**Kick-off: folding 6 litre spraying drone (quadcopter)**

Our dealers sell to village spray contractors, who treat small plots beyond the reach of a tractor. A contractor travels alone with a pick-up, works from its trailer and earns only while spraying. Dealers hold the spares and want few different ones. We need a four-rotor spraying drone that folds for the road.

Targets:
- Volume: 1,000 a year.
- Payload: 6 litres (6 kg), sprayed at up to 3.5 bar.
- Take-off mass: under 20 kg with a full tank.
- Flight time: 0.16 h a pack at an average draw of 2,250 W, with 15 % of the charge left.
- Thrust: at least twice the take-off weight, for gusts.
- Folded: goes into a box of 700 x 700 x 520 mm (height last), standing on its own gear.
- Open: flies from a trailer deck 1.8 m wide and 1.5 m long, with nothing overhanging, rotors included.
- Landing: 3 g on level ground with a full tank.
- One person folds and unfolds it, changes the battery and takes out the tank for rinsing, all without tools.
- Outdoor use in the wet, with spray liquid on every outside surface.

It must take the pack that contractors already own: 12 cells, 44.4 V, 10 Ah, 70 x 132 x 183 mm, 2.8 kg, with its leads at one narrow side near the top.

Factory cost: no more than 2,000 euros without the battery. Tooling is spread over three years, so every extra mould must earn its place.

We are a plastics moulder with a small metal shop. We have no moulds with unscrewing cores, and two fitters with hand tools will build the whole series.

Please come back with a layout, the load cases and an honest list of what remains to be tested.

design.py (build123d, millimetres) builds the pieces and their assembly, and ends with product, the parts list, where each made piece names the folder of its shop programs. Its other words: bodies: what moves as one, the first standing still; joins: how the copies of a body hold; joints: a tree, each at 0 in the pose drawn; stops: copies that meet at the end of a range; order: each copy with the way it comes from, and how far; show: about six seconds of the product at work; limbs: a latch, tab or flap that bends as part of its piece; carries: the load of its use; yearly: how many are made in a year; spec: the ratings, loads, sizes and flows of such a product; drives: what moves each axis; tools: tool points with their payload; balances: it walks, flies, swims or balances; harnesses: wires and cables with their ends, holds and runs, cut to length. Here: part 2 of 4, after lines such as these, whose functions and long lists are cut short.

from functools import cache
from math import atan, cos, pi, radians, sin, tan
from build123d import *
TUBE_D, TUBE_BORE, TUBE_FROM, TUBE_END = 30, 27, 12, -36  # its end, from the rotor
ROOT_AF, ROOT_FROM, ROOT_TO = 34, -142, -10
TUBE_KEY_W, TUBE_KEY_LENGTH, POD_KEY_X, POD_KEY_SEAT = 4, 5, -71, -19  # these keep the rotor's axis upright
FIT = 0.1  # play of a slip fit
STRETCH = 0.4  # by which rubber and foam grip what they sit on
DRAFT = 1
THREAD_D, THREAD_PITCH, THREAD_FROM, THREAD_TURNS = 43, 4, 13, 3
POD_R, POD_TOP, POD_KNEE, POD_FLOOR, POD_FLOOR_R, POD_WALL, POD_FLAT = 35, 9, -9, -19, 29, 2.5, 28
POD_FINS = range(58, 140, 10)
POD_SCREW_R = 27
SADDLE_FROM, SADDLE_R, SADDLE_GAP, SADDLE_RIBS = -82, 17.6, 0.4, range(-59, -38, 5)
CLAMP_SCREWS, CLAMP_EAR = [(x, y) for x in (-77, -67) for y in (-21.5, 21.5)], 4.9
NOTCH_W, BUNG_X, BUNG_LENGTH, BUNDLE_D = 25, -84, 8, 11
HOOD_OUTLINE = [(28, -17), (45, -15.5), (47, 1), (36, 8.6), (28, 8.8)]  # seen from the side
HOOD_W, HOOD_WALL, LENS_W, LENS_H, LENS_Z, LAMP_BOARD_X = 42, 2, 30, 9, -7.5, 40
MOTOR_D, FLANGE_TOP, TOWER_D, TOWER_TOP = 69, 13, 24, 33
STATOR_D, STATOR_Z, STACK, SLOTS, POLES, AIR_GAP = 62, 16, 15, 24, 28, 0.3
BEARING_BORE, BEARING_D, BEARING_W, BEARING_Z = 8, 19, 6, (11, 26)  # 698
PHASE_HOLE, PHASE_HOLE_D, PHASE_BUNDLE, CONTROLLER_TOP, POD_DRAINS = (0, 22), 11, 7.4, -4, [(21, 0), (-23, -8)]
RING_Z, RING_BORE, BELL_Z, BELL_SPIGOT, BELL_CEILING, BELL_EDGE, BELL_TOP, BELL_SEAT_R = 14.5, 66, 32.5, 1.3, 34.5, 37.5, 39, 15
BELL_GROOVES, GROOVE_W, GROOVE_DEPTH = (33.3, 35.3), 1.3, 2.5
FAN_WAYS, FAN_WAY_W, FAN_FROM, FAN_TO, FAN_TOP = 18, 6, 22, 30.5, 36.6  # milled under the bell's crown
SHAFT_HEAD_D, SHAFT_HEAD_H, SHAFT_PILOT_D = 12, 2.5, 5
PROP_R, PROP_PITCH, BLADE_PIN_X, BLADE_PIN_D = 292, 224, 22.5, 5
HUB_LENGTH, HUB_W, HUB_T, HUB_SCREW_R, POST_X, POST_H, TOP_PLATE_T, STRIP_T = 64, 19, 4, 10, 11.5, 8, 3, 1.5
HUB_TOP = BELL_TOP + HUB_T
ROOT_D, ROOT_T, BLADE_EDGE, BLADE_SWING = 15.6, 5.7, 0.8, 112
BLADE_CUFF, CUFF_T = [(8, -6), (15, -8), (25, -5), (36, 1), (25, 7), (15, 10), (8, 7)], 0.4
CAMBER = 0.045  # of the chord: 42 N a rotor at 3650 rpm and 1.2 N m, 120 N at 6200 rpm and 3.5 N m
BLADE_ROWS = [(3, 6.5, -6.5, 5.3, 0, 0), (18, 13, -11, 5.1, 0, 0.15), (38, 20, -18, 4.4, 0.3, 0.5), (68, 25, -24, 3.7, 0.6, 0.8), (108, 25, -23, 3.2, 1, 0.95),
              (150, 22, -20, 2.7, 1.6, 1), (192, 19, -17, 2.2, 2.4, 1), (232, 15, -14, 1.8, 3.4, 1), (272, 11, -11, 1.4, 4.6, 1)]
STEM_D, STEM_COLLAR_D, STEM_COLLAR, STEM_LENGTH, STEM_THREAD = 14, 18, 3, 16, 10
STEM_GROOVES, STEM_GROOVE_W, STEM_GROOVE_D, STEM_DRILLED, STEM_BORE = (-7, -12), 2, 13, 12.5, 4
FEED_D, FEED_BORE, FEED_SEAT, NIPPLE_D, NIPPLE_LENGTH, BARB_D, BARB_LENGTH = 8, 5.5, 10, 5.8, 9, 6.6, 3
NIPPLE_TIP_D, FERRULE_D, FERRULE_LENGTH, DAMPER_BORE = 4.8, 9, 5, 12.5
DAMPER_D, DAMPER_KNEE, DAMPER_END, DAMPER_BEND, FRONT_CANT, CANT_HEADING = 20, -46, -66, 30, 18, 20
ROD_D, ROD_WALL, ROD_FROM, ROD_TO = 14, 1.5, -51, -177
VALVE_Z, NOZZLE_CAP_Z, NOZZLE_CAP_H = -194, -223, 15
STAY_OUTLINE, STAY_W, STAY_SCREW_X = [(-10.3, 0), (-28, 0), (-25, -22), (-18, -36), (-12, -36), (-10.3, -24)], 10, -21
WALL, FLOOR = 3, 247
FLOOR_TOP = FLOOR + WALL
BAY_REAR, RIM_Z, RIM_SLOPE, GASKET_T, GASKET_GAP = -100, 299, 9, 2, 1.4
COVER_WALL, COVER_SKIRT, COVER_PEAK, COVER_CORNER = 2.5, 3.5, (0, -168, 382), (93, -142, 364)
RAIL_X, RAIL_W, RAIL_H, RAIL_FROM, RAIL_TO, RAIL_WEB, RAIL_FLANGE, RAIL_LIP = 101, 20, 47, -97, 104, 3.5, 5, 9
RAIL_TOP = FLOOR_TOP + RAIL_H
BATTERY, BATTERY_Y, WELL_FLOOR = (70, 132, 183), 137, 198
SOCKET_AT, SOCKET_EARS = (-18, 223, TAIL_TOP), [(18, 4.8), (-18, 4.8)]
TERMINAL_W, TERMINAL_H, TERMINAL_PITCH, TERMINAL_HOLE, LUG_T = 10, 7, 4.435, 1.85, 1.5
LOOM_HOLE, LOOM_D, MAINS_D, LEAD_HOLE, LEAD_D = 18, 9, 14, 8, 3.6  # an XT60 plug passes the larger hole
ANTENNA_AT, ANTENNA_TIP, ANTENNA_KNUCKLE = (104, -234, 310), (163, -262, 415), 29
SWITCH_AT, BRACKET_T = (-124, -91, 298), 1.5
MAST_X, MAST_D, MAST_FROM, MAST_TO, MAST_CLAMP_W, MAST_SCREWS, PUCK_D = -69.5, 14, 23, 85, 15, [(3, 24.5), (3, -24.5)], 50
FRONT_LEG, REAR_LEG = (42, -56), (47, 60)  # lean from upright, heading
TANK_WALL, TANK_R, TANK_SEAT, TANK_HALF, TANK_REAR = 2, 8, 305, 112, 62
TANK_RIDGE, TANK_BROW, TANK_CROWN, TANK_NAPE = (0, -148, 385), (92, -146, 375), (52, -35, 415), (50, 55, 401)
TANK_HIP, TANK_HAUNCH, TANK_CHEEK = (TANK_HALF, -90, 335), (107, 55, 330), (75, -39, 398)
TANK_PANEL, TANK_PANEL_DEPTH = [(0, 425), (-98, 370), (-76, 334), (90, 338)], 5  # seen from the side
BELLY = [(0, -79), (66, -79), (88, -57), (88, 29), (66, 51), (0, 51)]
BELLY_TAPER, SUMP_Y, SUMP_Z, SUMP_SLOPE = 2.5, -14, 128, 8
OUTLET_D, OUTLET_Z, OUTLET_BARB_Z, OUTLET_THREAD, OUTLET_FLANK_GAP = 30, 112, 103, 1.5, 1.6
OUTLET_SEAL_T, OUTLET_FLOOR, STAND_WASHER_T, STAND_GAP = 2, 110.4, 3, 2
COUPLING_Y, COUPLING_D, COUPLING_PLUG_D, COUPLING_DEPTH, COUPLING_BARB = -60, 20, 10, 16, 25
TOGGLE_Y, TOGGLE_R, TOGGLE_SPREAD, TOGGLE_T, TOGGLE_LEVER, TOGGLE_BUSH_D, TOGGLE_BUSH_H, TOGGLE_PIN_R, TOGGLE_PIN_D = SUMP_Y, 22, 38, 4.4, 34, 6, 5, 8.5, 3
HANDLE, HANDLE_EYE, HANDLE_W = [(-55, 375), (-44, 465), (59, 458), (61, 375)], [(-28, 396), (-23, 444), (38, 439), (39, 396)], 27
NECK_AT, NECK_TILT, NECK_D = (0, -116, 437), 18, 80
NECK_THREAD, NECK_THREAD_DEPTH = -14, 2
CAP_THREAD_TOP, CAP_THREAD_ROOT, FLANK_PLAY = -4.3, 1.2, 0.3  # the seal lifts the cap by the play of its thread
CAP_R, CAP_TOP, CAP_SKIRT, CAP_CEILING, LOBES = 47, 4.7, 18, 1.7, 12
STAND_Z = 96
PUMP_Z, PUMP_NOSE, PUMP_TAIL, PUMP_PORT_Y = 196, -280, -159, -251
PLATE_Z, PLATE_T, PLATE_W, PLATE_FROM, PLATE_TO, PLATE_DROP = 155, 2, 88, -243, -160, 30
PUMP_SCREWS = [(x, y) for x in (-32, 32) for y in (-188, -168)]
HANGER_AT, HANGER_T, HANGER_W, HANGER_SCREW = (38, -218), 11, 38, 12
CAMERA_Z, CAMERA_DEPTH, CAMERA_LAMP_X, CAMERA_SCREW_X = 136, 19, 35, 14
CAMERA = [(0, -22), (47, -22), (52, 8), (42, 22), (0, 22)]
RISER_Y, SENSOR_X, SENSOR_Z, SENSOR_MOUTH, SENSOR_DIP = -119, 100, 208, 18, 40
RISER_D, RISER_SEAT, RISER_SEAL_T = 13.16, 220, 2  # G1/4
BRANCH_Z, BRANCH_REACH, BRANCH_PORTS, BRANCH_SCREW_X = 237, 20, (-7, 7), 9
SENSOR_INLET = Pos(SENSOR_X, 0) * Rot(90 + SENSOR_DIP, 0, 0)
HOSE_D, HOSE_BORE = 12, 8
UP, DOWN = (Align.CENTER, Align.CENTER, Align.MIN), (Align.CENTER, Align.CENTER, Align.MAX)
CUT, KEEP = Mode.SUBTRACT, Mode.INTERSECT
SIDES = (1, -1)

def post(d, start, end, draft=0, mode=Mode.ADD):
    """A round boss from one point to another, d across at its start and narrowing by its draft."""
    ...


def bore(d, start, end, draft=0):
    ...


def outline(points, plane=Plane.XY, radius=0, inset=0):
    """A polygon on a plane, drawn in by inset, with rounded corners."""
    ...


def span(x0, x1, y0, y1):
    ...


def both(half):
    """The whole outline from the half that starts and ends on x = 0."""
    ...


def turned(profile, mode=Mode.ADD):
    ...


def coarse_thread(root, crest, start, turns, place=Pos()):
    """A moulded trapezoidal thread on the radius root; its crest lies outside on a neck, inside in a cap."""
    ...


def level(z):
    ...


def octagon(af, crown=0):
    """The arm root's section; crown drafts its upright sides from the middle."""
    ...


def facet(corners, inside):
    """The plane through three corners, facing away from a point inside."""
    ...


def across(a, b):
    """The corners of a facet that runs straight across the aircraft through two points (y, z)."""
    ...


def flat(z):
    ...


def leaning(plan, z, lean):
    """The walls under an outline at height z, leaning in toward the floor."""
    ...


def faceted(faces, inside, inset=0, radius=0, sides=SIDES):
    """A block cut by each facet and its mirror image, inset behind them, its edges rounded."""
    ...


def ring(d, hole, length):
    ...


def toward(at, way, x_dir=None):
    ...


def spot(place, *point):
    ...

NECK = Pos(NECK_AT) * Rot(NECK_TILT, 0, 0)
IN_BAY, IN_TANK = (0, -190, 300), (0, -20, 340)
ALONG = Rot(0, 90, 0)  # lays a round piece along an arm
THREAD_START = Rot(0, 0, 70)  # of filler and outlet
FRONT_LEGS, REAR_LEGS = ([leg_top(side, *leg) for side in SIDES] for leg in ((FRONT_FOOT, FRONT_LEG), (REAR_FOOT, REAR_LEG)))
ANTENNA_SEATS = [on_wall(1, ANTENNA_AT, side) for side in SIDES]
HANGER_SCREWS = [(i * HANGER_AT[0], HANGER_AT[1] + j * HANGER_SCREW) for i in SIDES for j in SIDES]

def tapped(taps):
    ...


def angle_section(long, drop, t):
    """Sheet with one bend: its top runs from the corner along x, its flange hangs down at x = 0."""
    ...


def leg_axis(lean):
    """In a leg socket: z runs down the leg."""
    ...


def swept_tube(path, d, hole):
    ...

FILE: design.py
# ======== Pod
POD_SCREWS = [tuple(at.position)[:2] for at in PolarLocations(POD_SCREW_R, 4, 45)]


@cache
def pod_hull(inset):
    waist = [] if inset else [(POD_R + 0.2, -SADDLE_GAP)]
    with BuildPart() as hull:
        turned([(0, POD_FLOOR + inset), (POD_FLOOR_R - 0.6 * inset, POD_FLOOR + inset), (POD_R - 0.5 - inset, POD_KNEE + 0.3 * inset), *waist, (POD_R - inset, POD_TOP + inset), (0, POD_TOP + inset)])
        split(bisect_by=Plane((POD_FLAT - inset, 0, POD_TOP), z_dir=(1, 0, -0.02 * bool(inset))), keep=Keep.BOTTOM)
    return hull.part


def half_clamp(to, hole):
    """The upper half of the ribbed clamp round the arm's tube."""
    with BuildPart() as half:
        post(2 * SADDLE_R, (SADDLE_FROM, 0, 0), (to, 0, 0))
        for x in SADDLE_RIBS:
            revolve(outline([(x - 0.6, SADDLE_R - 1), (x + 2.6, SADDLE_R - 1), (x + 1.8, SADDLE_R + 1.3), (x + 0.2, SADDLE_R + 1.3)]), Axis.X)
        split(bisect_by=level(SADDLE_GAP), keep=Keep.TOP)
        extrude(outline(span(SADDLE_FROM, SADDLE_FROM + 20, -26, 26), level(SADDLE_GAP), 4), CLAMP_EAR - SADDLE_GAP, taper=DRAFT)
        bore(TUBE_D, (SADDLE_FROM, 0, 0), (TUBE_END, 0, 0))
        for at in CLAMP_SCREWS * bool(hole):
            bore(hole, (*at, 0), (*at, CLAMP_EAR), -DRAFT)
    return half.part


def make_pod_clamp():
    with BuildPart() as clamp:
        add(half_clamp(TUBE_END, 3.3))
        extrude(outline(span(SADDLE_FROM, TUBE_END, -TUBE_D, TUBE_D), level(SADDLE_GAP)), TUBE_D, taper=DRAFT, mode=KEEP)
    return clamp.part


BASE_TAPS = [*[(3, (*at, -SADDLE_GAP), (0, 0, -1), CLAMP_EAR - SADDLE_GAP) for at in CLAMP_SCREWS], (3, (POD_KEY_X, 0, POD_KEY_SEAT), (0, 0, 1), 0.1 - POD_KEY_SEAT - TUBE_D / 2)]


def make_pod_base(drilled=True):
    with BuildPart() as bosses:
        with BuildSketch(level(POD_TOP)):
            with PolarLocations(POD_SCREW_R + 5, 4, 45):
                SlotCenterToCenter(10, 11)
            with Locations(*[(x + 5, y) for x, y in POD_SCREWS if x > 0]):
                Rectangle(10, 11)
        extrude(amount=POD_FLOOR - POD_TOP, taper=-DRAFT)
        add(pod_hull(POD_WALL / 2), mode=KEEP)
    with BuildPart() as base:
        add(pod_hull(0))
        mirror(half_clamp(-24, 0), Plane.XY)
        post(7, (POD_KEY_X, 0, POD_KEY_SEAT), (POD_KEY_X, 0, 1.5 - SADDLE_R), -10)
        extrude(outline(span(POD_FLAT - POD_WALL - 0.5, POD_FLAT + 2, -HOOD_W / 2 - 0.5, HOOD_W / 2 + 0.5), level(-1)), HOOD_OUTLINE[0][1] + 0.7, taper=1.5)  # the whole rim of the lamp hood lies on this
        split(bisect_by=Plane.YZ.offset(POD_FLAT), keep=Keep.BOTTOM)
        for angle in [way * a for way in SIDES for a in POD_FINS]:
            loft([Rot(0, 0, angle) * outline(span(28, tip, -half, half), level(z)) for tip, half, z in ((32.5, 1, POD_FLOOR + 1), (34.2, 1.3, POD_KNEE))])
        add(pod_hull(POD_WALL), mode=CUT)
        add(bosses.part)
        for x, y in POD_SCREWS:
            bore(6.4, (x, y, POD_TOP - 4), (x, y, POD_FLOOR), -DRAFT)
            bore(3.4, (x, y, POD_TOP), (x, y, POD_TOP - 4))
        for x, half, low in ((TUBE_END, NOTCH_W / 2, -12), (POD_FLAT - 6, 3, -5)):  # ways for the arm's harness and the lamp's lead
            extrude(outline(both([(0, low), (0.6 * half, low), (half - 0.4, low + 6), (half, POD_TOP), (0, POD_TOP)]), Plane.YZ.offset(x)), 9, mode=CUT)
        bore(TUBE_D, (TUBE_END, 0, 0), (TUBE_END + 1, 0, 0), 78)
        bore(8.2, (0, 0, POD_FLOOR), (0, 0, 0))
        bore(3.2, (STAY_SCREW_X, 0, POD_FLOOR), (STAY_SCREW_X, 0, 0))
        for at in POD_DRAINS:
            bore(3, (*at, POD_FLOOR), (*at, POD_FLOOR + POD_WALL))
        tapped(BASE_TAPS * drilled)
    return base.part


@cache
def hood_hull(inset):
    walls = [((a[0], 0, a[1]), (a[0], 1, a[1]), (b[0], 0, b[1])) for a, b in zip(HOOD_OUTLINE, HOOD_OUTLINE[1:])]
    cheeks = [((POD_FLAT, k * HOOD_W / 2, 0), (POD_FLAT, k * HOOD_W / 2, 1), (POD_FLAT + 19, k * (HOOD_W / 2 - 1), 0)) for k in SIDES]
    with BuildPart() as hull:
        add(faceted([*walls, *cheeks, ((18, 0, 0), (18, 1, 0), (18, 0, 1))], (36, 0, -4), inset, 2.6 - inset, (1,)))
        split(bisect_by=Plane.YZ.offset(POD_FLAT - inset), keep=Keep.TOP)
    return hull.part


LENS_X, LENS_T, LAMP_BOARD, LAMP_PITCH = 46.5, 2.5, (34, 12, 1.6), 9


def make_lamp_hood():
    with BuildPart() as hood:
        add(hood_hull(0))
        add(hood_hull(HOOD_WALL), mode=CUT)
        for k in SIDES:  # ledges for the lamp board
            extrude(outline(span(k * 15.5, k * 19.4, LENS_Z - 4.5, LENS_Z + 4.5), Plane.YZ.offset(LAMP_BOARD_X + LAMP_BOARD[2] + 3)), -3, taper=DRAFT)
        extrude(outline(span(-LENS_W / 2, LENS_W / 2, LENS_Z - LENS_H / 2, LENS_Z + LENS_H / 2), Plane.YZ.offset(42), 1.5), 6, mode=CUT)
    return hood.part


def make_lamp_lens():
    with BuildPart() as lens:
        with BuildSketch():
            RectangleRounded(LENS_W - FIT, LENS_H - FIT, 1.5)
        extrude(amount=-LENS_T)
        with BuildSketch():
            with GridLocations(LAMP_PITCH, 0, 3, 1):  # a prism over each lamp
                Rectangle(8, 7.5)
        extrude(amount=1.2, taper=35)
    return lens.part


def make_lamp_board():
    with BuildPart() as board:
        Box(*LAMP_BOARD, align=UP)
    return board.part


CARRIER_TAPS = [(3, (x, y, POD_TOP), (0, 0, 1), FLANGE_TOP - POD_TOP) for x, y in POD_SCREWS]
STATOR_SEAT_D, BEARING_SEAT_D, LIP_BORE = 28, BEARING_D + 0.02, 17


def make_stator_carrier():
    r, seat, lip = MOTOR_D / 2, BEARING_SEAT_D / 2, BEARING_Z[1] + BEARING_W
    with BuildPart() as carrier:
        turned([(seat + 0.5, POD_TOP), (r, POD_TOP), (r, FLANGE_TOP), (STATOR_SEAT_D / 2, FLANGE_TOP), (STATOR_SEAT_D / 2, STATOR_Z), (TOWER_D / 2, STATOR_Z), (TOWER_D / 2, TOWER_TOP - 0.5),
                (TOWER_D / 2 - 0.5, TOWER_TOP), (LIP_BORE / 2, TOWER_TOP), (LIP_BORE / 2, lip), (seat, lip), (seat, POD_TOP + 0.5)])
        tapped(CARRIER_TAPS)
        bore(PHASE_HOLE_D, (*PHASE_HOLE, POD_TOP), (*PHASE_HOLE, FLANGE_TOP))
    return carrier.part


SPACER = (11, BEARING_BORE + FIT, BEARING_Z[1] - BEARING_Z[0] - BEARING_W)  # between the inner rings


def make_bearing_spacer():
    return ring(*SPACER)


HUB_SCREWS = [tuple(at.position)[:2] for at in PolarLocations(HUB_SCREW_R, 4, 45)]
BELL_TAPS = [(3, (x, y, BELL_TOP), (0, 0, -1), BELL_TOP - BELL_CEILING) for x, y in HUB_SCREWS]
BELL_POCKET_D, SPIGOT_BORE, SPIGOT_D, BELL_LEAD_IN = 60, STATOR_D + 1.6, RING_BORE - 0.04, 0.5


def make_bell():
    """The vanes under its crown draw air in at the magnet ring's foot and through the windings, and throw it out of the two grooves."""
    r = MOTOR_D / 2
    with BuildPart() as bell:
        turned([(BEARING_BORE / 2, BELL_CEILING), (BELL_POCKET_D / 2, BELL_CEILING), (BELL_POCKET_D / 2, BELL_Z), (SPIGOT_BORE / 2, BELL_Z), (SPIGOT_BORE / 2, BELL_Z - BELL_SPIGOT),
                (SPIGOT_D / 2, BELL_Z - BELL_SPIGOT), (SPIGOT_D / 2, BELL_Z), (r, BELL_Z), (r, BELL_EDGE), (BELL_SEAT_R, BELL_TOP), (BEARING_BORE / 2 + BELL_LEAD_IN, BELL_TOP), (BEARING_BORE / 2, BELL_TOP - BELL_LEAD_IN)])
        for z in BELL_GROOVES:
            turned(span(r - GROOVE_DEPTH, r + 1, z, z + GROOVE_W), CUT)
        with BuildSketch(level(FAN_TOP)):
            with PolarLocations((FAN_FROM + FAN_TO) / 2, FAN_WAYS):
                SlotCenterToCenter(FAN_TO - FAN_FROM, FAN_WAY_W)
        extrude(amount=BELL_Z - BELL_SPIGOT - FAN_TOP, mode=CUT)
        tapped(BELL_TAPS)
    return bell.part


# The shaft ends inside the lower bearing, so that the retainer clamps inner rings, spacers and bell against the shaft's head.
SHAFT_END, SHAFT_TOP, JOURNAL_D, SHAFT_SEAT_D = BEARING_Z[0] + 0.5, HUB_TOP + POST_H + TOP_PLATE_T, BEARING_BORE, BEARING_BORE + 0.03
SHAFT_TAPS = [(5, (0, 0, SHAFT_END), (0, 0, 1), 9)]


def make_rotor_shaft():
    r, seat, head, top = JOURNAL_D / 2, SHAFT_SEAT_D / 2, SHAFT_HEAD_D / 2 - 0.02, BELL_TOP + SHAFT_HEAD_H
    with BuildPart() as shaft:
        turned([(0, SHAFT_END), (r - 0.3, SHAFT_END), (r, SHAFT_END + 0.3), (r, BELL_CEILING), (seat, BELL_CEILING + 0.5), (seat, BELL_TOP), (head, BELL_TOP), (head, top),
                (SHAFT_PILOT_D / 2, top), (SHAFT_PILOT_D / 2, SHAFT_TOP - 0.5), (SHAFT_PILOT_D / 2 - 0.5, SHAFT_TOP), (0, SHAFT_TOP)])
        bore(4.2, (0, 0, SHAFT_END), (0, 0, SHAFT_END + 11))
        tapped(SHAFT_TAPS)
    return shaft.part


# ======== Propeller
PIN_SEAT_D = BLADE_PIN_D - 0.03
HUB_TAPS = [(3, (k * POST_X, 0, HUB_T), (0, 0, -1), HUB_T) for k in SIDES]


def make_hub_plate():
    with BuildPart() as plate:
        with BuildSketch():
            SlotOverall(HUB_LENGTH, HUB_W)
            Circle(BELL_SEAT_R)
            Circle(SHAFT_HEAD_D / 2, mode=CUT)
            with Locations(*HUB_SCREWS):
                Circle(1.6, mode=CUT)
            with GridLocations(2 * BLADE_PIN_X, 0, 2, 1):
                Circle(PIN_SEAT_D / 2, mode=CUT)
        extrude(amount=HUB_T)
        tapped(HUB_TAPS)
    return plate.part


def make_hub_top_plate():
    with BuildPart() as plate:
        with BuildSketch():
            SlotOverall(HUB_LENGTH, HUB_W)
            Circle(SHAFT_PILOT_D / 2 + FIT, mode=CUT)
            for x, d in ((BLADE_PIN_X, BLADE_PIN_D + FIT), (POST_X, 3.4)):
                with GridLocations(2 * x, 0, 2, 1):
                    Circle(d / 2, mode=CUT)
        extrude(amount=TOP_PLATE_T)
    return plate.part


def make_hub_strip():
    with BuildPart() as strip:
        with BuildSketch():
            SlotOverall(HUB_LENGTH - 8, 10)
            Circle(2.5, mode=CUT)
            with GridLocations(2 * POST_X, 0, 2, 1):
                Circle(1.7, mode=CUT)
        extrude(amount=STRIP_T)
    return strip.part


def camber_point(row, share, face=0):
    """A point of a blade's section, a share of the chord behind the leading edge; face 1 is the upper side, -1 the lower, 0 the mean line."""
    s, lead, trail, thickness, rise, pitched = row
    y = lead + (trail - lead) * share
    fullness = 2.6 * share ** 0.5 * (1 - share)
    z = rise + (y - (lead + trail) / 2) * tan(pitched * atan(PROP_PITCH / (2 * pi * (s + BLADE_PIN_X)))) + pitched * CAMBER * (lead - trail) * (4 * share * (1 - share) - 0.5)
    return s, y, z + face * (BLADE_EDGE + (thickness - BLADE_EDGE) * fullness) / 2


def blade_section(row):
    upper, lower = ([camber_point(row, share, face) for share in (0, 0.12, 0.35, 0.65, 1)] for face in SIDES)
    with BuildLine() as line:
        Spline(*upper)
        Line(upper[-1], lower[-1])
        Spline(*lower[::-1])
        Line(lower[0], upper[0])
    return Face(line.wire())


@cache
def make_ccw_blade():
    sections = [blade_section(row) for row in BLADE_ROWS]
    tip = PROP_R - BLADE_PIN_X
    with BuildPart() as blade:
        foil = loft(sections)
        with BuildPart():  # the pointed cuff over the root
            extrude(outline(BLADE_CUFF), ROOT_T)
            add(Pos(0, 0, CUFF_T) * foil, mode=KEEP)
        with BuildSketch():
            Polygon(*span(tip - 11, tip + 10, -30, 30), align=None)
            with Locations((tip - 20, 0)):
                RectangleRounded(40, 27, 11, mode=CUT)
        extrude(amount=15, both=True, mode=CUT)
        for way in SIDES:
            post(ROOT_D, (0, 0, 0), (0, 0, way * ROOT_T / 2), 2)
        Cylinder(BLADE_PIN_D / 2 + FIT, ROOT_T, mode=CUT)
    return blade.part


def make_cw_blade():
    with BuildPart() as blade:
        mirror(make_ccw_blade(), Plane.XZ)
    return blade.part


# ======== Nozzle drop
STEM_TAPS = [(8, (0, 0, 0), (0, 0, -1), STEM_THREAD)]


def make_nozzle_stem():
    r, tip = STEM_D / 2, -STEM_LENGTH - NIPPLE_LENGTH
    with BuildPart() as stem:
        turned([(3.4, 0), (STEM_COLLAR_D / 2, 0), (STEM_COLLAR_D / 2, -STEM_COLLAR), (r, -STEM_COLLAR), (r, 1 - STEM_LENGTH), (r - 1, -STEM_LENGTH), (NIPPLE_D / 2, -STEM_LENGTH),
                (NIPPLE_D / 2, tip + BARB_LENGTH), (BARB_D / 2, tip + BARB_LENGTH), (NIPPLE_TIP_D / 2, tip), (STEM_BORE / 2, tip), (STEM_BORE / 2, -STEM_DRILLED - 0.5), (3.4, -STEM_DRILLED)])
        for z in STEM_GROOVES:  # the damper's rubber sinks into them
            turned(span(STEM_GROOVE_D / 2, r + 1, z, z + STEM_GROOVE_W), CUT)
        tapped(STEM_TAPS)
    return stem.part


def drop_line(top, bottom, cant):
    """Straight down from the pod, then canted from the damper's knee on."""
    knee = (0, 0, DAMPER_KNEE)
    end = (Pos(knee) * Rot(cant, 0, 0) * Pos(0, 0, bottom - DAMPER_KNEE)).position
    with BuildLine() as line:
        FilletPolyline((0, 0, top), knee, end, radius=DAMPER_BEND) if cant else Line((0, 0, top), end)
    return line.wire()


def make_nozzle_damper(cant=0):
    """The rubber sleeve that lets a drop rod give way; the front ones are canted."""
    with BuildPart() as damper:
        swept_tube(drop_line(POD_FLOOR - STEM_COLLAR, DAMPER_END, cant), DAMPER_D, DAMPER_BORE)
    return damper.part


def make_drop_rod():
    return ring(ROD_D, ROD_D - 2 * ROD_WALL, ROD_FROM - ROD_TO)


def make_nozzle_stay():
    with BuildPart() as stay:
        for way in SIDES:
            extrude(outline(STAY_OUTLINE, Plane.XZ), way * STAY_W / 2, taper=0.6)
            extrude(outline(STAY_OUTLINE, Plane.XZ.offset(way * STAY_W / 2), inset=2), -way * (STAY_W / 2 - 1), taper=DRAFT, mode=CUT)
            for z in (-12, -22):
                extrude(outline(span(-24.5, -11, z - 0.9, z + 0.9), Plane.XZ), way * (STAY_W / 2 - 0.5), taper=DRAFT)
        post(6.5, (STAY_SCREW_X, 0, -1), (STAY_SCREW_X, 0, -12))
        bore(2.3, (STAY_SCREW_X, 0, 0), (STAY_SCREW_X, 0, -10))
    return stay.part


# ======== Tank
def sump(drop=0):
    """The four slopes of the tank's floor."""
    low, rise = Vector(0, SUMP_Y, SUMP_Z - drop), tan(radians(SUMP_SLOPE))
    return [(low, low + (x, y, rise), low + (y, x, 0)) for x, y in ((1, 0), (0, 1), (0, -1))]


@cache
def tank_hull(inset):
    rear = across((TANK_REAR, 0), (TANK_REAR, 1))
    cheek = (TANK_HIP, TANK_HAUNCH, TANK_CHEEK)
    front = across((BAY_REAR + 2, TANK_SEAT), (COVER_CORNER[1] + 3, COVER_CORNER[2]))
    upper = [flat(TANK_SEAT), rear, front, cheek, (TANK_RIDGE, TANK_BROW, TANK_CROWN), across(TANK_CROWN, TANK_NAPE), (TANK_CROWN, TANK_NAPE, TANK_CHEEK), (TANK_HIP, (TANK_HALF, 0, 0), (TANK_HALF, 1, 0))]
    face = facet(cheek, IN_TANK)
    corners = [face.intersect(Axis((0, y, z), (1, 0, 0))) for y, z in TANK_PANEL]
    slopes = [(a, b, a + face.z_dir.cross(b - a).normalized() * 1.2 - face.z_dir) for a, b in zip(corners, corners[1:])]
    panel = faceted([*slopes, [c - face.z_dir * TANK_PANEL_DEPTH for c in corners[:3]]], sum(corners, Vector()) / 4, -inset, sides=(1,))
    r, ledge = NECK_D / 2 - inset, FLOOR_TOP - TOGGLE_T - 0.6
    with BuildPart() as pocket:  # for a toggle
        revolve(outline([(8, ledge - 1), (TOGGLE_R + 0.5, ledge), (TOGGLE_R + 0.5, FLOOR_TOP + 2), (8, FLOOR_TOP + 10)], Plane.XZ, 1 + inset, -inset), Axis.Z)
    with BuildPart() as handle:
        extrude(outline(HANDLE, Plane.YZ, 17 - inset, inset), HANDLE_W / 2 - inset, both=True)
        extrude(outline(HANDLE_EYE, Plane.YZ, 4 + inset, -inset), HANDLE_W, both=True, mode=CUT)
        fillet(handle.faces().filter_by(Axis.X).edges(), 7 - inset)
    with BuildPart() as hull:
        add(faceted(upper, IN_TANK, inset, TANK_R - inset))
        add([panel, panel.mirror(Plane.YZ)], mode=CUT)
        add(faceted([*leaning(BELLY, TANK_SEAT, BELLY_TAPER), *sump(), flat(TANK_SEAT + 20)], (0, SUMP_Y, 200), inset, TANK_R - inset))
        fillet(hull.faces().filter_by(Axis.Z).sort_by_distance((0, SUMP_Y, TANK_SEAT))[0].inner_wires()[0].edges(), 2 + inset)
        with Locations(*[Pos(side * RAIL_X, TOGGLE_Y) * Rot(0, 0, 90 - 90 * side) for side in SIDES]):
            add(pocket.part, mode=CUT)
        add(handle.part)
        fillet(hull.edges(Select.NEW), 2 + inset)
        revolve(NECK * outline([(0, inset), (r, inset), (r, -19), (r - 3, -26), (r - 3, -50), (0, -50)], Plane.XZ), NECK.z_axis)
        fillet(hull.edges(Select.NEW), 2 + inset)
        post(OUTLET_D - 2 * inset, (0, SUMP_Y, OUTLET_Z - inset), (0, SUMP_Y, SUMP_Z + 10))
        fillet(hull.edges(Select.NEW), 2 + inset)
    return hull.part


@cache
def tank_form():
    with BuildPart() as form:
        add(tank_hull(0))
        coarse_thread(NECK_D / 2, NECK_D / 2 + NECK_THREAD_DEPTH, NECK_THREAD, 2, NECK * THREAD_START)
        coarse_thread(OUTLET_D / 2, OUTLET_D / 2 + OUTLET_THREAD, OUTLET_Z + 2, 2, Pos(0, SUMP_Y) * THREAD_START)
    return form.part


def make_tank():
    with BuildPart() as tank:
        add(tank_form())
        add(tank_hull(TANK_WALL), mode=CUT)
    return tank.part


CAP_BORE, CAP_CREST_D, CAP_SEAL_T = NECK_D + 2 * NECK_THREAD_DEPTH + 0.4, NECK_D + 0.6, 2.5


def cap_lobe_cores(grow=0):
    with BuildPart() as cores:
        with BuildSketch(level(-CAP_SKIRT)):
            with PolarLocations(CAP_R - 2.6, LOBES):
                SlotOverall(12 + 2 * grow, 2 + 2 * grow, rotation=90)
        extrude(amount=CAP_SKIRT - 1 + grow, taper=DRAFT)
    return cores.part


def make_tank_cap(threaded=True):  # its thread is chased on the lathe, for want of an unscrewing core
    r, crest = CAP_BORE / 2, CAP_CREST_D / 2
    flank, end = NECK_THREAD_DEPTH * tan(radians(30)), THREAD_START * Rot(0, 0, 360 * (CAP_THREAD_TOP - NECK_THREAD - FLANK_PLAY) / THREAD_PITCH)
    with BuildPart() as cap:
        turned([(0, CAP_TOP), (CAP_R - 6, CAP_TOP), (CAP_R - 0.5, CAP_TOP - 3.5), (CAP_R, -CAP_SKIRT), (r + 0.2, -CAP_SKIRT), (crest + 0.2, 2 - CAP_SKIRT), (crest, CAP_CEILING), (0, CAP_CEILING)])
        add(cap_lobe_cores(), mode=CUT)
        if threaded:
            for turn in range(4):
                z, half = CAP_THREAD_TOP - (turn + 1) * THREAD_PITCH, CAP_THREAD_ROOT / 2
                groove = outline([(r - NECK_THREAD_DEPTH, z - half - flank), (r, z - half), (r, z + half), (r - NECK_THREAD_DEPTH, z + half + flank)], Plane.XZ)
                sweep(end * groove, end * Edge.make_helix(THREAD_PITCH, THREAD_PITCH, r, (0, 0, z)), is_frenet=True, mode=CUT)
        with PolarLocations(CAP_R + 7.6, LOBES, 180 / LOBES), Locations((0, 0, -CAP_SKIRT)):
            Cone(10, 10.4, CAP_SKIRT + CAP_TOP, align=UP, mode=CUT)
        with BuildSketch(level(CAP_TOP)) as panels:
            Circle(37)
            Circle(16, mode=CUT)
            with PolarLocations(25, 3, 90):
                Rectangle(40, 14, mode=CUT)
            fillet(panels.vertices(), 2)
            Circle(9.5)
        extrude(amount=-1, mode=CUT)
        Hole(1.25)  # vent
    return cap.part


def make_cap_seal():
    return ring(CAP_CREST_D + 2 * STRETCH, NECK_D - 9, CAP_SEAL_T)


@cache
def stand_hull(inset):
    plan = [(x * 0.91, SUMP_Y + (y - SUMP_Y) * 0.9) for x, y in BELLY]
    return faceted([*leaning(plan, SUMP_Z, -DRAFT), flat(STAND_Z - 2 * inset), flat(SUMP_Z + 20)], (0, SUMP_Y, 110), inset)


def funnel(drop):
    return faceted(sump(drop), IN_TANK)


STAND_SEAT = SUMP_Z - 3


def stand_arches(grow=0):
    """The openings between the stand's four feet."""
    return [outline([(middle - half - 3, STAND_Z), (middle + half + 3, STAND_Z), (middle + half, SUMP_Z + 2), (middle - half, SUMP_Z + 2)], plane, inset=-grow)
            for plane, middle, half in ((Plane.XZ, 0, 36), (Plane.YZ, SUMP_Y, 26))]

def make_tank_stand():
    with BuildPart() as room:
        add(stand_hull(COVER_WALL))
        for arch in stand_arches():
            extrude(arch, 120, both=True)
        add(funnel(COVER_WALL), mode=CUT)
    with BuildPart() as stand:
        add(stand_hull(0))
        add(room.part, mode=CUT)
        post(OUTLET_D + 10, (0, SUMP_Y, STAND_SEAT), (0, SUMP_Y, SUMP_Z + 5), -2)
        add(funnel(0), mode=CUT)
        bore(OUTLET_D + 3.6, (0, SUMP_Y, STAND_SEAT), (0, SUMP_Y, SUMP_Z + 5), -2)
    return stand.part


def make_stand_washer():
    """Holds the stand against the sump, and gives way so that the outlet's seal is always squeezed"""
    return ring(OUTLET_D + 10, OUTLET_D + 0.4, STAND_WASHER_T)


def make_outlet_seal():
    return ring(OUTLET_D + 0.4, OUTLET_D - 9, OUTLET_SEAL_T)


def make_tank_toggle():
    """Turned in under a rail, its fan fills a pocket of the tank and holds it down, fore and aft. The notch runs on the stop pin"""
    flank = TOGGLE_R * tan(radians(TOGGLE_SPREAD))
    with BuildPart() as toggle:
        for way in SIDES:
            half = way * TOGGLE_T / 2
            with BuildPart():
                post(2 * TOGGLE_R, (0, 0, 0), (0, 0, half), DRAFT)
                extrude(outline([(0, 0), (-TOGGLE_R - 1, flank), (-TOGGLE_R - 1, -flank)]), half, taper=DRAFT, mode=KEEP)
                post(RAIL_W, (0, 0, 0), (0, 0, half), DRAFT)
                extrude(outline(span(-5.5, 5.5, 0, TOGGLE_LEVER), radius=4), half, taper=DRAFT)
                extrude(outline(span(-TOGGLE_PIN_D / 2, RAIL_W, -RAIL_W, TOGGLE_PIN_D / 2)), half, taper=-DRAFT, mode=CUT)
                post(2 * TOGGLE_PIN_R - TOGGLE_PIN_D - 0.6, (0, 0, 0), (0, 0, half), DRAFT)
        Hole(TOGGLE_BUSH_D / 2 + FIT)
    return toggle.part


TANK_PAD, BATTERY_PAD, BATTERY_PAD_Z = (14, 110, TANK_SEAT - RAIL_TOP), (20, 40, 1.5), 92


def make_pad(size):
    with BuildPart() as pad:
        with BuildSketch():
            RectangleRounded(*size[:2], 3)
        extrude(amount=size[2])
    return pad.part


# ======== Pump bracket and mast
HANGER_H = FLOOR - PLATE_Z


def make_pump_hanger():
    cell = (HANGER_H - 28) / 2
    with BuildPart() as hanger:
        extrude(outline([(-HANGER_T / 2, -HANGER_W / 2), (HANGER_T / 2, 0.2 - HANGER_W / 2), (HANGER_T / 2, HANGER_W / 2 - 0.2), (-HANGER_T / 2, HANGER_W / 2)]), HANGER_H)
        with BuildSketch(Plane.YZ.offset(HANGER_T / 2)):
            with Locations((0, HANGER_H / 2)):
                with GridLocations(17.5, cell, 2, 2):
                    Rectangle(15.5, cell - 2)
                with GridLocations(0, HANGER_H - 15.5, 1, 2):
                    Rectangle(15, 10.5)
        extrude(amount=2.5 - HANGER_T, taper=DRAFT, mode=CUT)
        for y in (-HANGER_SCREW, HANGER_SCREW):
            bore(2.8, (0, y, 0), (0, y, 13))
            bore(2.8, (0, y, HANGER_H), (0, y, HANGER_H - 13))
    return hanger.part


PLATE_HOLES = [*[(x, y - PLATE_FROM, 4) for x, y in HANGER_SCREWS], *[(x, y - PLATE_FROM, 3.4) for x, y in PUMP_SCREWS]]


def make_pump_plate():
    with BuildPart() as plate:
        extrude(Plane.YZ * angle_section(PLATE_TO - PLATE_FROM, PLATE_DROP, PLATE_T), PLATE_W / 2, both=True)
        fillet(plate.edges().filter_by(Axis.Z).group_by(Axis.Y)[-1], 5)
        for x, y, d in PLATE_HOLES:
            bore(d, (x, y, 0), (x, y, -PLATE_T))
        for x in (-CAMERA_SCREW_X, CAMERA_SCREW_X):
            bore(3.4, (x, 0, CAMERA_Z - PLATE_Z), (x, PLATE_T, CAMERA_Z - PLATE_Z))
    return plate.part


MAST_EAR, MAST_BORE = 3.5, MAST_D - 3


def mast_saddle():
    with BuildPart() as clamp:
        extrude(outline(octagon(ROOT_AF + 2 * WALL, 0.2), Plane.YZ), MAST_CLAMP_W, both=True)
        extrude(outline(span(-MAST_CLAMP_W, MAST_CLAMP_W, -35, 35)), MAST_EAR)
        extrude(outline([(-7.5, -12), (-3, -29), (7.5, -29), (7.5, 29), (-0.5, 29), (-7.5, 12)], level(0.5)), 25, taper=0.6, mode=KEEP)
        extrude(outline(octagon(ROOT_AF), Plane.YZ), MAST_CLAMP_W, both=True, mode=CUT)
    return clamp.part


def make_mast_clamp():
    with BuildPart() as clamp:
        add(mast_saddle())
        for at in MAST_SCREWS:
            post(6.6, (*at, MAST_EAR), (*at, 10), DRAFT)
            bore(2.5, (*at, 0), (*at, 10), 0.7)
    return clamp.part


def make_mast_foot():
    with BuildPart() as foot:
        add(mast_saddle())
        with Locations(*MAST_SCREWS):
            Hole(1.6)
        post(MAST_D, (0, 0, MAST_FROM), (0, 0, ROOT_AF / 2 + 1), -DRAFT)
        post(MAST_BORE - FIT, (0, 0, MAST_FROM), (0, 0, MAST_FROM + 14), 0.5)
        bore(6.5, (0, 0, ROOT_AF / 2), (0, 0, MAST_FROM + 14), DRAFT)
    return foot.part


def make_mast():
    return ring(MAST_D, MAST_BORE, MAST_TO - MAST_FROM)


def make_puck_tray():
    with BuildPart() as tray:
        Cylinder(PUCK_D / 2 - 1, COVER_WALL, align=UP)
        post(MAST_BORE - FIT, (0, 0, 0), (0, 0, -12), 0.5)
        bore(6.5, (0, 0, -12), (0, 0, 0), DRAFT)
    return tray.part


# ======== Bought parts
def hexagon(af, z, height, mode=Mode.ADD):
    with BuildSketch(level(z)) as section:
        RegularPolygon(af / 2, 6, major_radius=False)
    extrude(section.sketch, height, mode=mode)


def block(x0, x1, y0, y1, z0, z1, radius=0, mode=Mode.ADD):
    extrude(outline(span(x0, x1, y0, y1), level(z0), radius), z1 - z0, mode=mode)


@cache
def make_screw(d, length, button=False):
    """ISO 4762, or ISO 7380 with a button head."""
    r, high, key = (0.95 * d, 0.55 * d, d / 2 + 0.5) if button else (0.75 * d + 0.5, d, d / 2 + 1)
    crown = [(r, 0.15 * high), (0.8 * r, 0.62 * high), (0.45 * r, high)] if button else [(r, 0.9 * high), (0.9 * r, high)]
    with BuildPart() as screw:
        turned([(0, -length), (0.38 * d, -length), (d / 2, 0.12 * d - length), (d / 2, 0), (r, 0), *crown, (0, high)])
        hexagon(key, high, -0.55 * high, CUT)
    return screw.part


def make_tapping_screw(d, length):
    with BuildPart() as screw:
        turned([(0, -length), (0.1 * d, -length), (d / 2, 0.8 * d - length), (d / 2, 0), (0.95 * d, 0), (0.95 * d, 0.48 * d), (0.62 * d, 0.83 * d), (0, 0.83 * d)])
        with Locations((0, 0, 0.83 * d)), PolarLocations(0, 2, 0, 180):
            Box(d, 0.7, 0.4 * d, align=DOWN, mode=CUT)
    return screw.part


@cache
def make_locknut(d):
    af = 1.5 * d + 1
    with BuildPart() as nut:
        hexagon(af, 0, 0.8 * d)
        post(0.94 * af, (0, 0, 0.8 * d), (0, 0, d + 1), 15)
        Hole(d / 2)
    return nut.part


def make_insert():
    with BuildPart() as insert:
        turned(span(1.5, 2, -4, 0))
    return insert.part


def make_dowel(d, length):
    with BuildPart() as pin:
        Cylinder(d / 2, length, align=UP)
        chamfer(pin.edges().filter_by(GeomType.CIRCLE), d / 10)
    return pin.part


def make_arm_tube(arm_length):
    """Notched for the socket's key and drilled for the pod's screw in one jig"""
    with BuildPart() as tube:
        post(TUBE_D, (TUBE_FROM, 0, 0), (arm_length + TUBE_END, 0, 0))
        bore(TUBE_BORE, (TUBE_FROM, 0, 0), (arm_length + TUBE_END, 0, 0))
        block(0, TUBE_FROM + TUBE_KEY_LENGTH, -TUBE_D, 0, -TUBE_KEY_W / 2, TUBE_KEY_W / 2, mode=CUT)
        with Locations((arm_length + POD_KEY_X, 0)):
            Hole(1.55)
    return tube.part


def make_grommet(hole, way, rim=1.5, wall=WALL):
    r, lip = hole / 2, hole / 2 + rim
    with BuildPart() as grommet:
        turned([(way / 2, rim), (lip, rim), (lip, 0), (r, 0), (r, -wall), (lip, -wall), (lip, -wall - rim), (way / 2, -wall - rim)])
    return grommet.part


def make_bay_drain():
    """A duckbill that lets water out and none in."""
    with BuildPart() as drain:
        add(make_grommet(LEAD_HOLE, 3, 0.8))
        turned([(1.5, 0), (3, 0), (1.5, 5), (0.5, 5)])
    return drain.part


def make_plug(hole):
    r = (hole + STRETCH) / 2
    with BuildPart() as plug:
        turned([(0, 1.2), (hole * 0.58, 1.2), (hole * 0.65, 0), (r, 0), (r, -2.4), (0, -2.4)])
    return plug.part


def make_deck_damper():
    with BuildPart() as damper:
        turned([(0, -5), (1.5, -5), (1.5, 0), (5, 0), (4, 5), (5, 10), (1.5, 10), (1.5, 5), (0, 5)])
    return damper.part


def make_stator():
    with BuildPart() as stator:
        with BuildSketch(level(STATOR_Z)):
            Circle(STATOR_D / 2)
            with PolarLocations(STATOR_D / 2, SLOTS, 180 / SLOTS):
                Rectangle(24, 1.6, mode=CUT)
        extrude(amount=STACK)
        with Locations((0, 0, STATOR_Z + STACK / 2)), PolarLocations(23.5, SLOTS):  # coils
            Box(10, 4.4, STACK + 4)
        Hole(TOWER_D / 2 + 0.02)
    return stator.part


def make_magnet_ring():
    with BuildPart() as rotor:
        turned(span(STATOR_D / 2 + AIR_GAP, RING_BORE / 2, STATOR_Z, STATOR_Z + STACK))
        with PolarLocations(RING_BORE / 2, POLES):
            Box(6, 1.4, 80, mode=CUT)
        turned(span(RING_BORE / 2, MOTOR_D / 2, RING_Z, BELL_Z))
    return rotor.part


def make_speed_controller():
    """Bedded on the finned base round the elbow, clear of the motor"""
    floor = POD_FLOOR + POD_WALL
    with BuildPart() as controller:
        block(-20, 18, -12.5, 12.5, floor, CONTROLLER_TOP, 2)
        block(-11, 11, -24, 24, floor, CONTROLLER_TOP, 2)
        block(-20, -11, -12.5, 12.5, floor, POD_TOP - 3, 2)
        block(-24, 8, -8, 8, floor, floor + ELBOW_Z + 5.5, 2, CUT)
    return controller.part


ELBOW_Z, ELBOW_REACH, ELBOW_THREAD = 8.5, 16, 10.5


def make_pod_elbow():
    with BuildPart() as elbow:
        post(8, (0, 0, 0), (0, 0, -ELBOW_THREAD))
        hexagon(12, 0, 3)
        post(10, (0, 0, 3), (0, 0, ELBOW_Z + 5))
        post(9.6, (0, 0, ELBOW_Z), (-ELBOW_REACH, 0, ELBOW_Z))
        bore(4.2, (0, 0, -ELBOW_THREAD), (0, 0, ELBOW_Z + 2.5))
        bore(4, (0, 0, ELBOW_Z), (-ELBOW_REACH, 0, ELBOW_Z))
    return elbow.part


NOZZLE_EAR = toward((-10.5, 6, ROD_TO + 9.5), (0, 1, 0))


def make_nozzle_body():
    top, end = ROD_TO + 14, NOZZLE_CAP_Z - 9
    with BuildPart() as body:
        turned([(0, top), (9, top), (9, top - 9), (8.2, top - 9), (8.2, ROD_TO - 2), (9.5, ROD_TO - 2), (9.5, ROD_TO - 5), (7, ROD_TO - 5), (7, NOZZLE_CAP_Z + 6), (9.5, NOZZLE_CAP_Z + 4), (9.5, NOZZLE_CAP_Z + 1),
                (8, NOZZLE_CAP_Z + 1), (8, end), (0, end)])
        post(6.5, spot(NOZZLE_EAR, 0, 0, 0), spot(NOZZLE_EAR, 0, 0, -12))
        bore(3, spot(NOZZLE_EAR, 0, 0, 0), spot(NOZZLE_EAR, 0, 0, -12))
        bore(3.4, spot(NOZZLE_EAR, 0, 0, 0), spot(NOZZLE_EAR, 0, 0, -6))
        block(-15, 0, -0.5, 0.5, top - 9, top, mode=CUT)  # the clamp's slit
        post(15, (-8, 0, VALVE_Z), (10, 0, VALVE_Z))
        post(25, (10, 0, VALVE_Z), (26, 0, VALVE_Z))  # anti-drip valve
        post(13, (26, 0, VALVE_Z), (38, 0, VALVE_Z), 3)
        with Locations(Pos(12, 0, VALVE_Z) * ALONG), PolarLocations(12.5, 6, 30):
            Cylinder(2, 14, align=UP)
        bore(ROD_D, (0, 0, top), (0, 0, ROD_TO))
        bore(FEED_D - STRETCH, (0, 0, top), (0, 0, ROD_TO - FEED_SEAT))  # push-in socket
        bore(6, (0, 0, top), (0, 0, end))
    return body.part


def make_nozzle_cap():
    with BuildPart() as cap:
        turned([(0, 0), (13.5, 0), (14.5, -1), (14.5, 3 - NOZZLE_CAP_H), (11, -NOZZLE_CAP_H), (0, -NOZZLE_CAP_H)])
        extrude(outline([(-12, -0.5), (12, -0.5), (20, -4), (20, -13), (-20, -13), (-20, -4)], Plane.YZ), 1.5, both=True)  # wings
        bore(16, (0, 0, 0), (0, 0, -12))
        bore(9, (0, 0, 0), (0, 0, -NOZZLE_CAP_H))
        with PolarLocations(10, 12):
            Box(2, 2.4, 4, mode=CUT)
    return cap.part


def make_nozzle_tip():
    with BuildPart() as tip:
        turned([(3, -9), (7.5, -9), (7.5, -12), (4.4, -12), (4.4, -19.5), (0.6, -19.5), (0.6, -17), (3, -14)])
        block(-0.8, 0.8, -5, 5, -19.5, -17.5, mode=CUT)
    return tip.part


def make_vent_valve():
    """Lets air in through its hollow stem as the tank empties."""
    top, under = CAP_TOP - 1, CAP_CEILING
    with BuildPart() as valve:
        turned([(0.75, top + 0.5), (1.65, top), (1.25, top), (1.25, under), (3.5, under), (3.5, under - 1), (2, under - 1), (1.2, under - 7), (0.75, under - 7)])
    return valve.part


def hose_barb(start, way):
    """A spigot with two barbs for the 12 x 8 hose."""
    along = toward(start, way)
    post(HOSE_BORE + STRETCH, spot(along, 0, 0, -4), spot(along, 0, 0, 9))
    for at in (3, 8):
        post(HOSE_BORE + 1.2, spot(along, 0, 0, at), spot(along, 0, 0, at + 4), 10)


def make_tank_outlet():
    """Its plug shuts by itself when the coupling is taken off"""
    r, top, mouth = OUTLET_D / 2 + OUTLET_THREAD + 0.2, STAND_SEAT - STAND_GAP, COUPLING_Y - SUMP_Y
    plug = [(0, 0), (COUPLING_PLUG_D / 2, 0), *[(COUPLING_PLUG_D / 2 - deep, mouth - y) for deep, y in ((0, 2), (0.6, 2), (0.6, 5), (0, 5), (0, COUPLING_DEPTH - 2), (0.8, COUPLING_DEPTH))], (0, mouth - COUPLING_DEPTH)]
    with BuildPart() as outlet:
        turned([(0, OUTLET_BARB_Z - 6), (9, OUTLET_BARB_Z - 6), (9, OUTLET_FLOOR - 2), (20, OUTLET_FLOOR - 1.8), (20, top), (r, top), (r, OUTLET_FLOOR), (10, OUTLET_FLOOR), (9, SUMP_Z + 10), (0, SUMP_Z + 10)])
        coarse_thread(r, r - OUTLET_THREAD, OUTLET_Z + 2 + OUTLET_FLANK_GAP, 1, THREAD_START)
        revolve(outline(plug, level(OUTLET_BARB_Z)), Axis((0, 0, OUTLET_BARB_Z), (0, 1, 0)))
        bore(12, (0, 0, OUTLET_BARB_Z - 3.5), (0, 0, SUMP_Z + 8))
        bore(6, (0, 0, OUTLET_BARB_Z), (0, mouth - COUPLING_DEPTH, OUTLET_BARB_Z))
        with Locations((0, 0, OUTLET_Z + 2)), PolarLocations(8, 8):  # the strainer's windows
            Box(6, 2, 20, align=UP, mode=CUT)
    return outlet.part


def make_hose_coupling():
    """The valved elbow socket on the suction hose; a thumb on its button frees the catch"""
    with BuildPart() as coupling:
        post(COUPLING_D, (0, 0, 0), (0, -COUPLING_BARB - 8, 0))
        block(0, COUPLING_D / 2 + 4, -11, -1, -5, 5, 2)
        post(HOSE_D + 1, (0, -COUPLING_BARB, 0), (-COUPLING_D / 2, -COUPLING_BARB, 0))
        hose_barb((-COUPLING_D / 2, -COUPLING_BARB, 0), (-1, 0, 0))
        for d, start, end in ((COUPLING_PLUG_D, 0, 3), (COUPLING_PLUG_D - 0.8, 3, 5), (COUPLING_PLUG_D, 5, COUPLING_DEPTH), (7, 0, COUPLING_BARB + 4)):
            bore(d, (0, -start, 0), (0, -end, 0))
        bore(6, (0, -COUPLING_BARB, 0), (-COUPLING_D / 2 - 12, -COUPLING_BARB, 0))
    return coupling.part


PUMP_TAPS = [*[(3, (x, PUMP_PORT_Y + y, 26), (0, 0, -1), 8) for x, y in ((0, -10), (0, 8), (16, 1), (-16, 1))], *[(3, (side * 26.5, -240, 8), (0, 1, 0), 8) for side in SIDES]]


def make_pump():
    """123 x 76 x 70: pressure switch, diaphragm head, crankcase, motor and foot."""
    foot = PLATE_Z - PUMP_Z
    with BuildPart() as pump:
        extrude(outline(span(-15.5, 15.5, -11, 18), Plane.XZ.offset(-PUMP_NOSE), 4), -16)
        post(9, (0, PUMP_NOSE, 4), (0, PUMP_NOSE - 2.5, 4))
        block(-20, 20, -265, -239, -24, 26, 9)
        block(-22, 22, -267, -237, 20, 24, 9)
        block(-22, 22, -267, -237, -23, -19, 9)
        extrude(outline(span(-24, 24, -24, 26), Plane.XZ.offset(240), 8), -38)
        post(45, (0, -203, 0), (0, PUMP_TAIL - 16, 0))
        block(-14, 14, -225, -177, foot, -18)
        block(-38, 38, -194, -162, foot, foot + 3, 4)
        for side in SIDES:
            post(7, (side * 17.5, -262, 4), (side * 17.5, PUMP_NOSE + 1, 4))
            bore(4, (side * 17.5, PUMP_NOSE + 6, 4), (side * 17.5, PUMP_NOSE, 4))
            post(15, (0, PUMP_PORT_Y, 0), (side * 24, PUMP_PORT_Y, 0))
            hose_barb((side * 24, PUMP_PORT_Y, 0), (side, 0, 0))
            post(9, (side * 9, PUMP_PORT_Y - 7, 26), (side * 9, PUMP_PORT_Y - 7, 29), 20)
        for _, at, way, _ in PUMP_TAPS[-2:]:
            post(8, at, Vector(at) + Vector(way) * 18)
        tapped(PUMP_TAPS)
        bore(6, (-36, PUMP_PORT_Y, 0), (36, PUMP_PORT_Y, 0))
        bore(6.1, (0, PUMP_TAIL, 0), (0, PUMP_TAIL - 40, 0))
        for x, y in PUMP_SCREWS:
            bore(3.4, (x, y, foot), (x, y, foot + 3))
        bore(3, (0, PUMP_NOSE - 2.5, 4), (0, PUMP_NOSE + 6, 4))
    return pump.part


def make_pump_rotor():
    with BuildPart() as rotor:
        turned([(0, 0), (19, 0), (21, 2), (21, 15.9), (3, 15.9), (3, 39), (0, 39)])
    return rotor.part


def make_flow_sensor():  # drawn as one with its two elbows
    top = RISER_SEAT - SENSOR_Z
    elbow, seat, mouth = (spot(SENSOR_INLET, 0, 0, along) for along in (0, 4, SENSOR_MOUTH - 4))
    with BuildPart() as sensor:
        post(20, (-10, 0, 0), (SENSOR_X + 10, 0, 0))
        post(30, (30, 0, -12), (30, 0, 16))
        post(18, elbow, mouth)
        post(19, (0, 0, 0), (0, 0, top))
        hexagon(21, top, -5)
        post(RISER_D, (0, 0, top), (0, 0, top + 10))
        bore(8, (0, 0, -3), (0, 0, top + 10))
        bore(7, (0, 0, 0), elbow)
        bore(HOSE_BORE, elbow, seat)
        bore(HOSE_D - STRETCH, seat, mouth)
    return sensor.part


BRANCH_FOOT = RISER_SEAT + RISER_SEAL_T
BRANCH_TAPS = [(4, (side * BRANCH_SCREW_X, 0, FLOOR), (0, 0, -1), 7) for side in SIDES]


def make_branch():
    """It hangs under the nose tub, so that no liquid passes through the electronics bay"""
    with BuildPart() as branch:
        block(-13, 13, -13.5, 13.5, BRANCH_Z - 6, FLOOR, 1)
        post(21, (0, 0, BRANCH_FOOT), (0, 0, BRANCH_Z))
        for y in BRANCH_PORTS:
            post(11, (-BRANCH_REACH, y, BRANCH_Z), (BRANCH_REACH, y, BRANCH_Z))
            bore(4, (-BRANCH_REACH, y, BRANCH_Z), (BRANCH_REACH, y, BRANCH_Z))
        bore(6, (0, -10, BRANCH_Z), (0, 10, BRANCH_Z))
        bore(RISER_D, (0, 0, BRANCH_FOOT), (0, 0, BRANCH_FOOT + 10))
        bore(8, (0, 0, BRANCH_FOOT), (0, 0, BRANCH_Z + 4))
        tapped(BRANCH_TAPS)
    return branch.part


def make_hose(side, corners, radii):
    """A clear hose from one of the pump's ports."""
    with BuildPart() as hose:
        with BuildLine() as line:
            FilletPolyline((side * 24, PUMP_PORT_Y, PUMP_Z), (side * 60, PUMP_PORT_Y, PUMP_Z), *corners, radius=radii)
        swept_tube(line.wire(), HOSE_D, HOSE_BORE)
    return hose.part


def make_feed_hose(cant=0):
    """Carries the pressure from the stem to the nozzle, so that damper and drop rod stay dry"""
    with BuildPart() as hose:
        swept_tube(drop_line(POD_FLOOR - STEM_LENGTH, ROD_TO - FEED_SEAT, cant), FEED_D, FEED_BORE)
    return hose.part


def make_camera():
    """Drawn looking along z, its back on z = 0."""
    with BuildPart() as camera:
        extrude(outline(both(CAMERA), radius=3), CAMERA_DEPTH)
        chamfer(camera.edges().group_by(Axis.Z)[-1], 1.5)
        for side in SIDES:
            extrude(outline(span(side * 21, side * 60, -18, 16), level(CAMERA_DEPTH), 6), -4, taper=40, mode=CUT)
            bore(3, (side * CAMERA_SCREW_X, 0, 0), (side * CAMERA_SCREW_X, 0, 6))
        post(15, (0, 0, CAMERA_DEPTH), (0, 0, CAMERA_DEPTH + 6))
        bore(11, (0, 0, CAMERA_DEPTH + 6), (0, 0, CAMERA_DEPTH + 4), 50)
    return camera.part


def make_camera_lamp():
    with BuildPart() as lamp:
        Cylinder(9.5, 3, align=UP)
        fillet(lamp.edges().sort_by(Axis.Z)[-1], 2)
    return lamp.part


def make_cased_unit(size, sockets):
    with BuildPart() as unit:
        Box(*size, align=UP)
        fillet(unit.edges().filter_by(Axis.Z), 4)
        chamfer(unit.edges().group_by(Axis.Z)[-1], 1)
        for x, y, pins in sockets.values():  # JST GH
            with Locations((x, y, size[2])):
                Box(1.25 * pins + 1.6, 4.4, 3.2, align=DOWN, mode=CUT)
    return unit.part


def make_puck():
    with BuildPart() as puck:
        Cylinder(PUCK_D / 2, 15, align=UP)
        fillet(puck.edges().sort_by(Axis.Z)[-1], 8)
        fillet(puck.edges().sort_by(Axis.Z)[0], 3)
    return puck.part


def make_antenna_socket():  # SMA bulkhead, 1/4-36
    with BuildPart() as socket:
        post(6.35, (0, 0, -WALL), (0, 0, 8))
        hexagon(8, -WALL, -2)
        post(4, (0, 0, -WALL), (0, 0, -10))
    return socket.part


def make_antenna_nut():
    with BuildPart() as nut:
        hexagon(8, 0, 2)
        Hole(6.35 / 2)
    return nut.part


def antenna_place(seat, side):
    """On its socket, turned so that the rod lies in the x-z plane."""
    out, rod = seat.z_axis.direction, Vector(side * ANTENNA_TIP[0], *ANTENNA_TIP[1:]) - seat.position
    return toward(seat.position, out, rod - out * rod.dot(out))


def make_antenna():
    rod = Vector(spot(antenna_place(ANTENNA_SEATS[0], 1).inverse(), *ANTENNA_TIP)) - (0, 0, ANTENNA_KNUCKLE)
    along = Plane((0, 0, ANTENNA_KNUCKLE), x_dir=(0, 1, 0), z_dir=rod)
    with BuildPart() as antenna:
        turned([(3.175, 3), (5.5, 3), (5.5, 10), (5, 10), (5, 11), (5.5, 11), (5.5, 23), (3.5, 23), (3.5, ANTENNA_KNUCKLE), (0, ANTENNA_KNUCKLE), (0, 8), (3.175, 8)])
        rows = ((-7, 6.5, 3.8), (12, 6.5, 3.8), (20, 6, 2.8), (rod.length - 3, 5.5, 2.4), (rod.length, 3, 1.8))
        loft([outline(span(-w, w, -t, t), along.offset(z), 1.6) for z, w, t in rows], ruled=True)
    return antenna.part


def make_battery():
    w, d, h = BATTERY
    with BuildPart() as battery:
        Box(w, d, h, align=UP)
        fillet(battery.edges().filter_by(Axis.Z), 4)
        chamfer(battery.edges().group_by(Axis.Z)[-1] + battery.edges().group_by(Axis.Z)[0], 1.5)
        block(4 - w / 2, w / 2 - 4, 4 - d / 2, d / 2 - 4, h - 1, h, 2, CUT)
        with Locations((-20, -25, h - 1)):  # charge button and its lamps
            Cylinder(6, 0.8, align=UP)
            with Locations((0, 28)), GridLocations(0, 9, 1, 4):
                Cylinder(1.8, 0.6, align=UP)
        block(w / 2 - 1, w / 2, -10, 36, h - 24, h - 8, mode=CUT)  # sunk panel with the data port
        block(w / 2 - 3, w / 2, -8, 4, h - 22, h - 10, mode=CUT)
        with Locations((0, 0, h)), GridLocations(w, d - 36, 2, 2):  # flutes for the lid's screws
            Cylinder(2.5, 30, align=DOWN, mode=CUT)
        with BuildSketch(level(h - 30)):  # the lid's seam
            Rectangle(w + 2, d + 2)
            RectangleRounded(w - 1, d - 1, 3.5, mode=CUT)
        extrude(amount=-0.8, mode=CUT)
    return battery.part


def make_battery_strap():
    half = BATTERY[1] / 2 - 8
    with BuildPart() as strap:
        with BuildSketch(Plane.YZ):
            with BuildLine():
                ThreePointArc((-half, 0), (0, 27), (half, 0))
                ThreePointArc((2.5 - half, 0), (0, 25), (half - 2.5, 0))
                Line((-half, 0), (2.5 - half, 0))
                Line((half, 0), (half - 2.5, 0))
            make_face()
        extrude(amount=11, both=True)
    return strap.part


def make_battery_socket():
    with BuildPart() as socket:
        block(-22, 22, -8, 10, 0, 3, 4)
        block(-13, 13, -7, 7, -12, 12, 3)
        block(-11, 11, -5, 5, 2, 12, 2, CUT)
        with Locations(*SOCKET_EARS):
            Hole(1.7)
    return socket.part


def make_battery_plug():
    with BuildPart() as plug:
        block(-11, 11, -5, 5, 2, 12, 2)
        block(-13, 13, -7, 7, 12, 32, 3)
    return plug.part


def make_terminal():
    with BuildPart() as terminal:
        Box(TERMINAL_W, TERMINAL_W, TERMINAL_H, align=UP)
        Hole(2.5)
    return terminal.part


def make_arming_switch():
    with BuildPart() as switch:
        block(-4, 4, -6.5, 6.5, -BRACKET_T - 10, -BRACKET_T)
        post(6, (0, 0, -BRACKET_T), (0, 0, 5))
    return switch.part


def make_switch_boot():
    with BuildPart() as boot:
        hexagon(10, 0, 4)
        turned([(0, 4), (4.5, 4), (3, 10), (2.8, 16), (1.5, 18), (0, 18)])
        bore(6, (0, 0, 0), (0, 0, 6))
    return boot.part


CONNECTOR_D, CONNECTOR_LENGTH = 11, 76
CABLE_LEG, TIE_REACH = FRONT_LEGS[1] * leg_axis(FRONT_LEG[0]), 14
LOOP_AT, TIE_AT = CABLE_LEG * Rot(0, 0, 62) * Pos(14.5, 0, 78), CABLE_LEG * Rot(0, 0, 45) * Pos(TIE_REACH, 0, 90)
CONNECTOR_AT = TIE_AT * Rot(0, 13, 0) * Pos(-0.5, 0, -6)


def make_camera_connector():
    r, half = CONNECTOR_D / 2, CONNECTOR_LENGTH / 2
    side = [(0, 0), (3.2, 0), (4.2, 14), (5, 15), (5, half - 7), (r, half - 6)]
    with BuildPart() as connector:
        turned(side + [(x, CONNECTOR_LENGTH - z) for x, z in side[::-1]])
    return connector.part
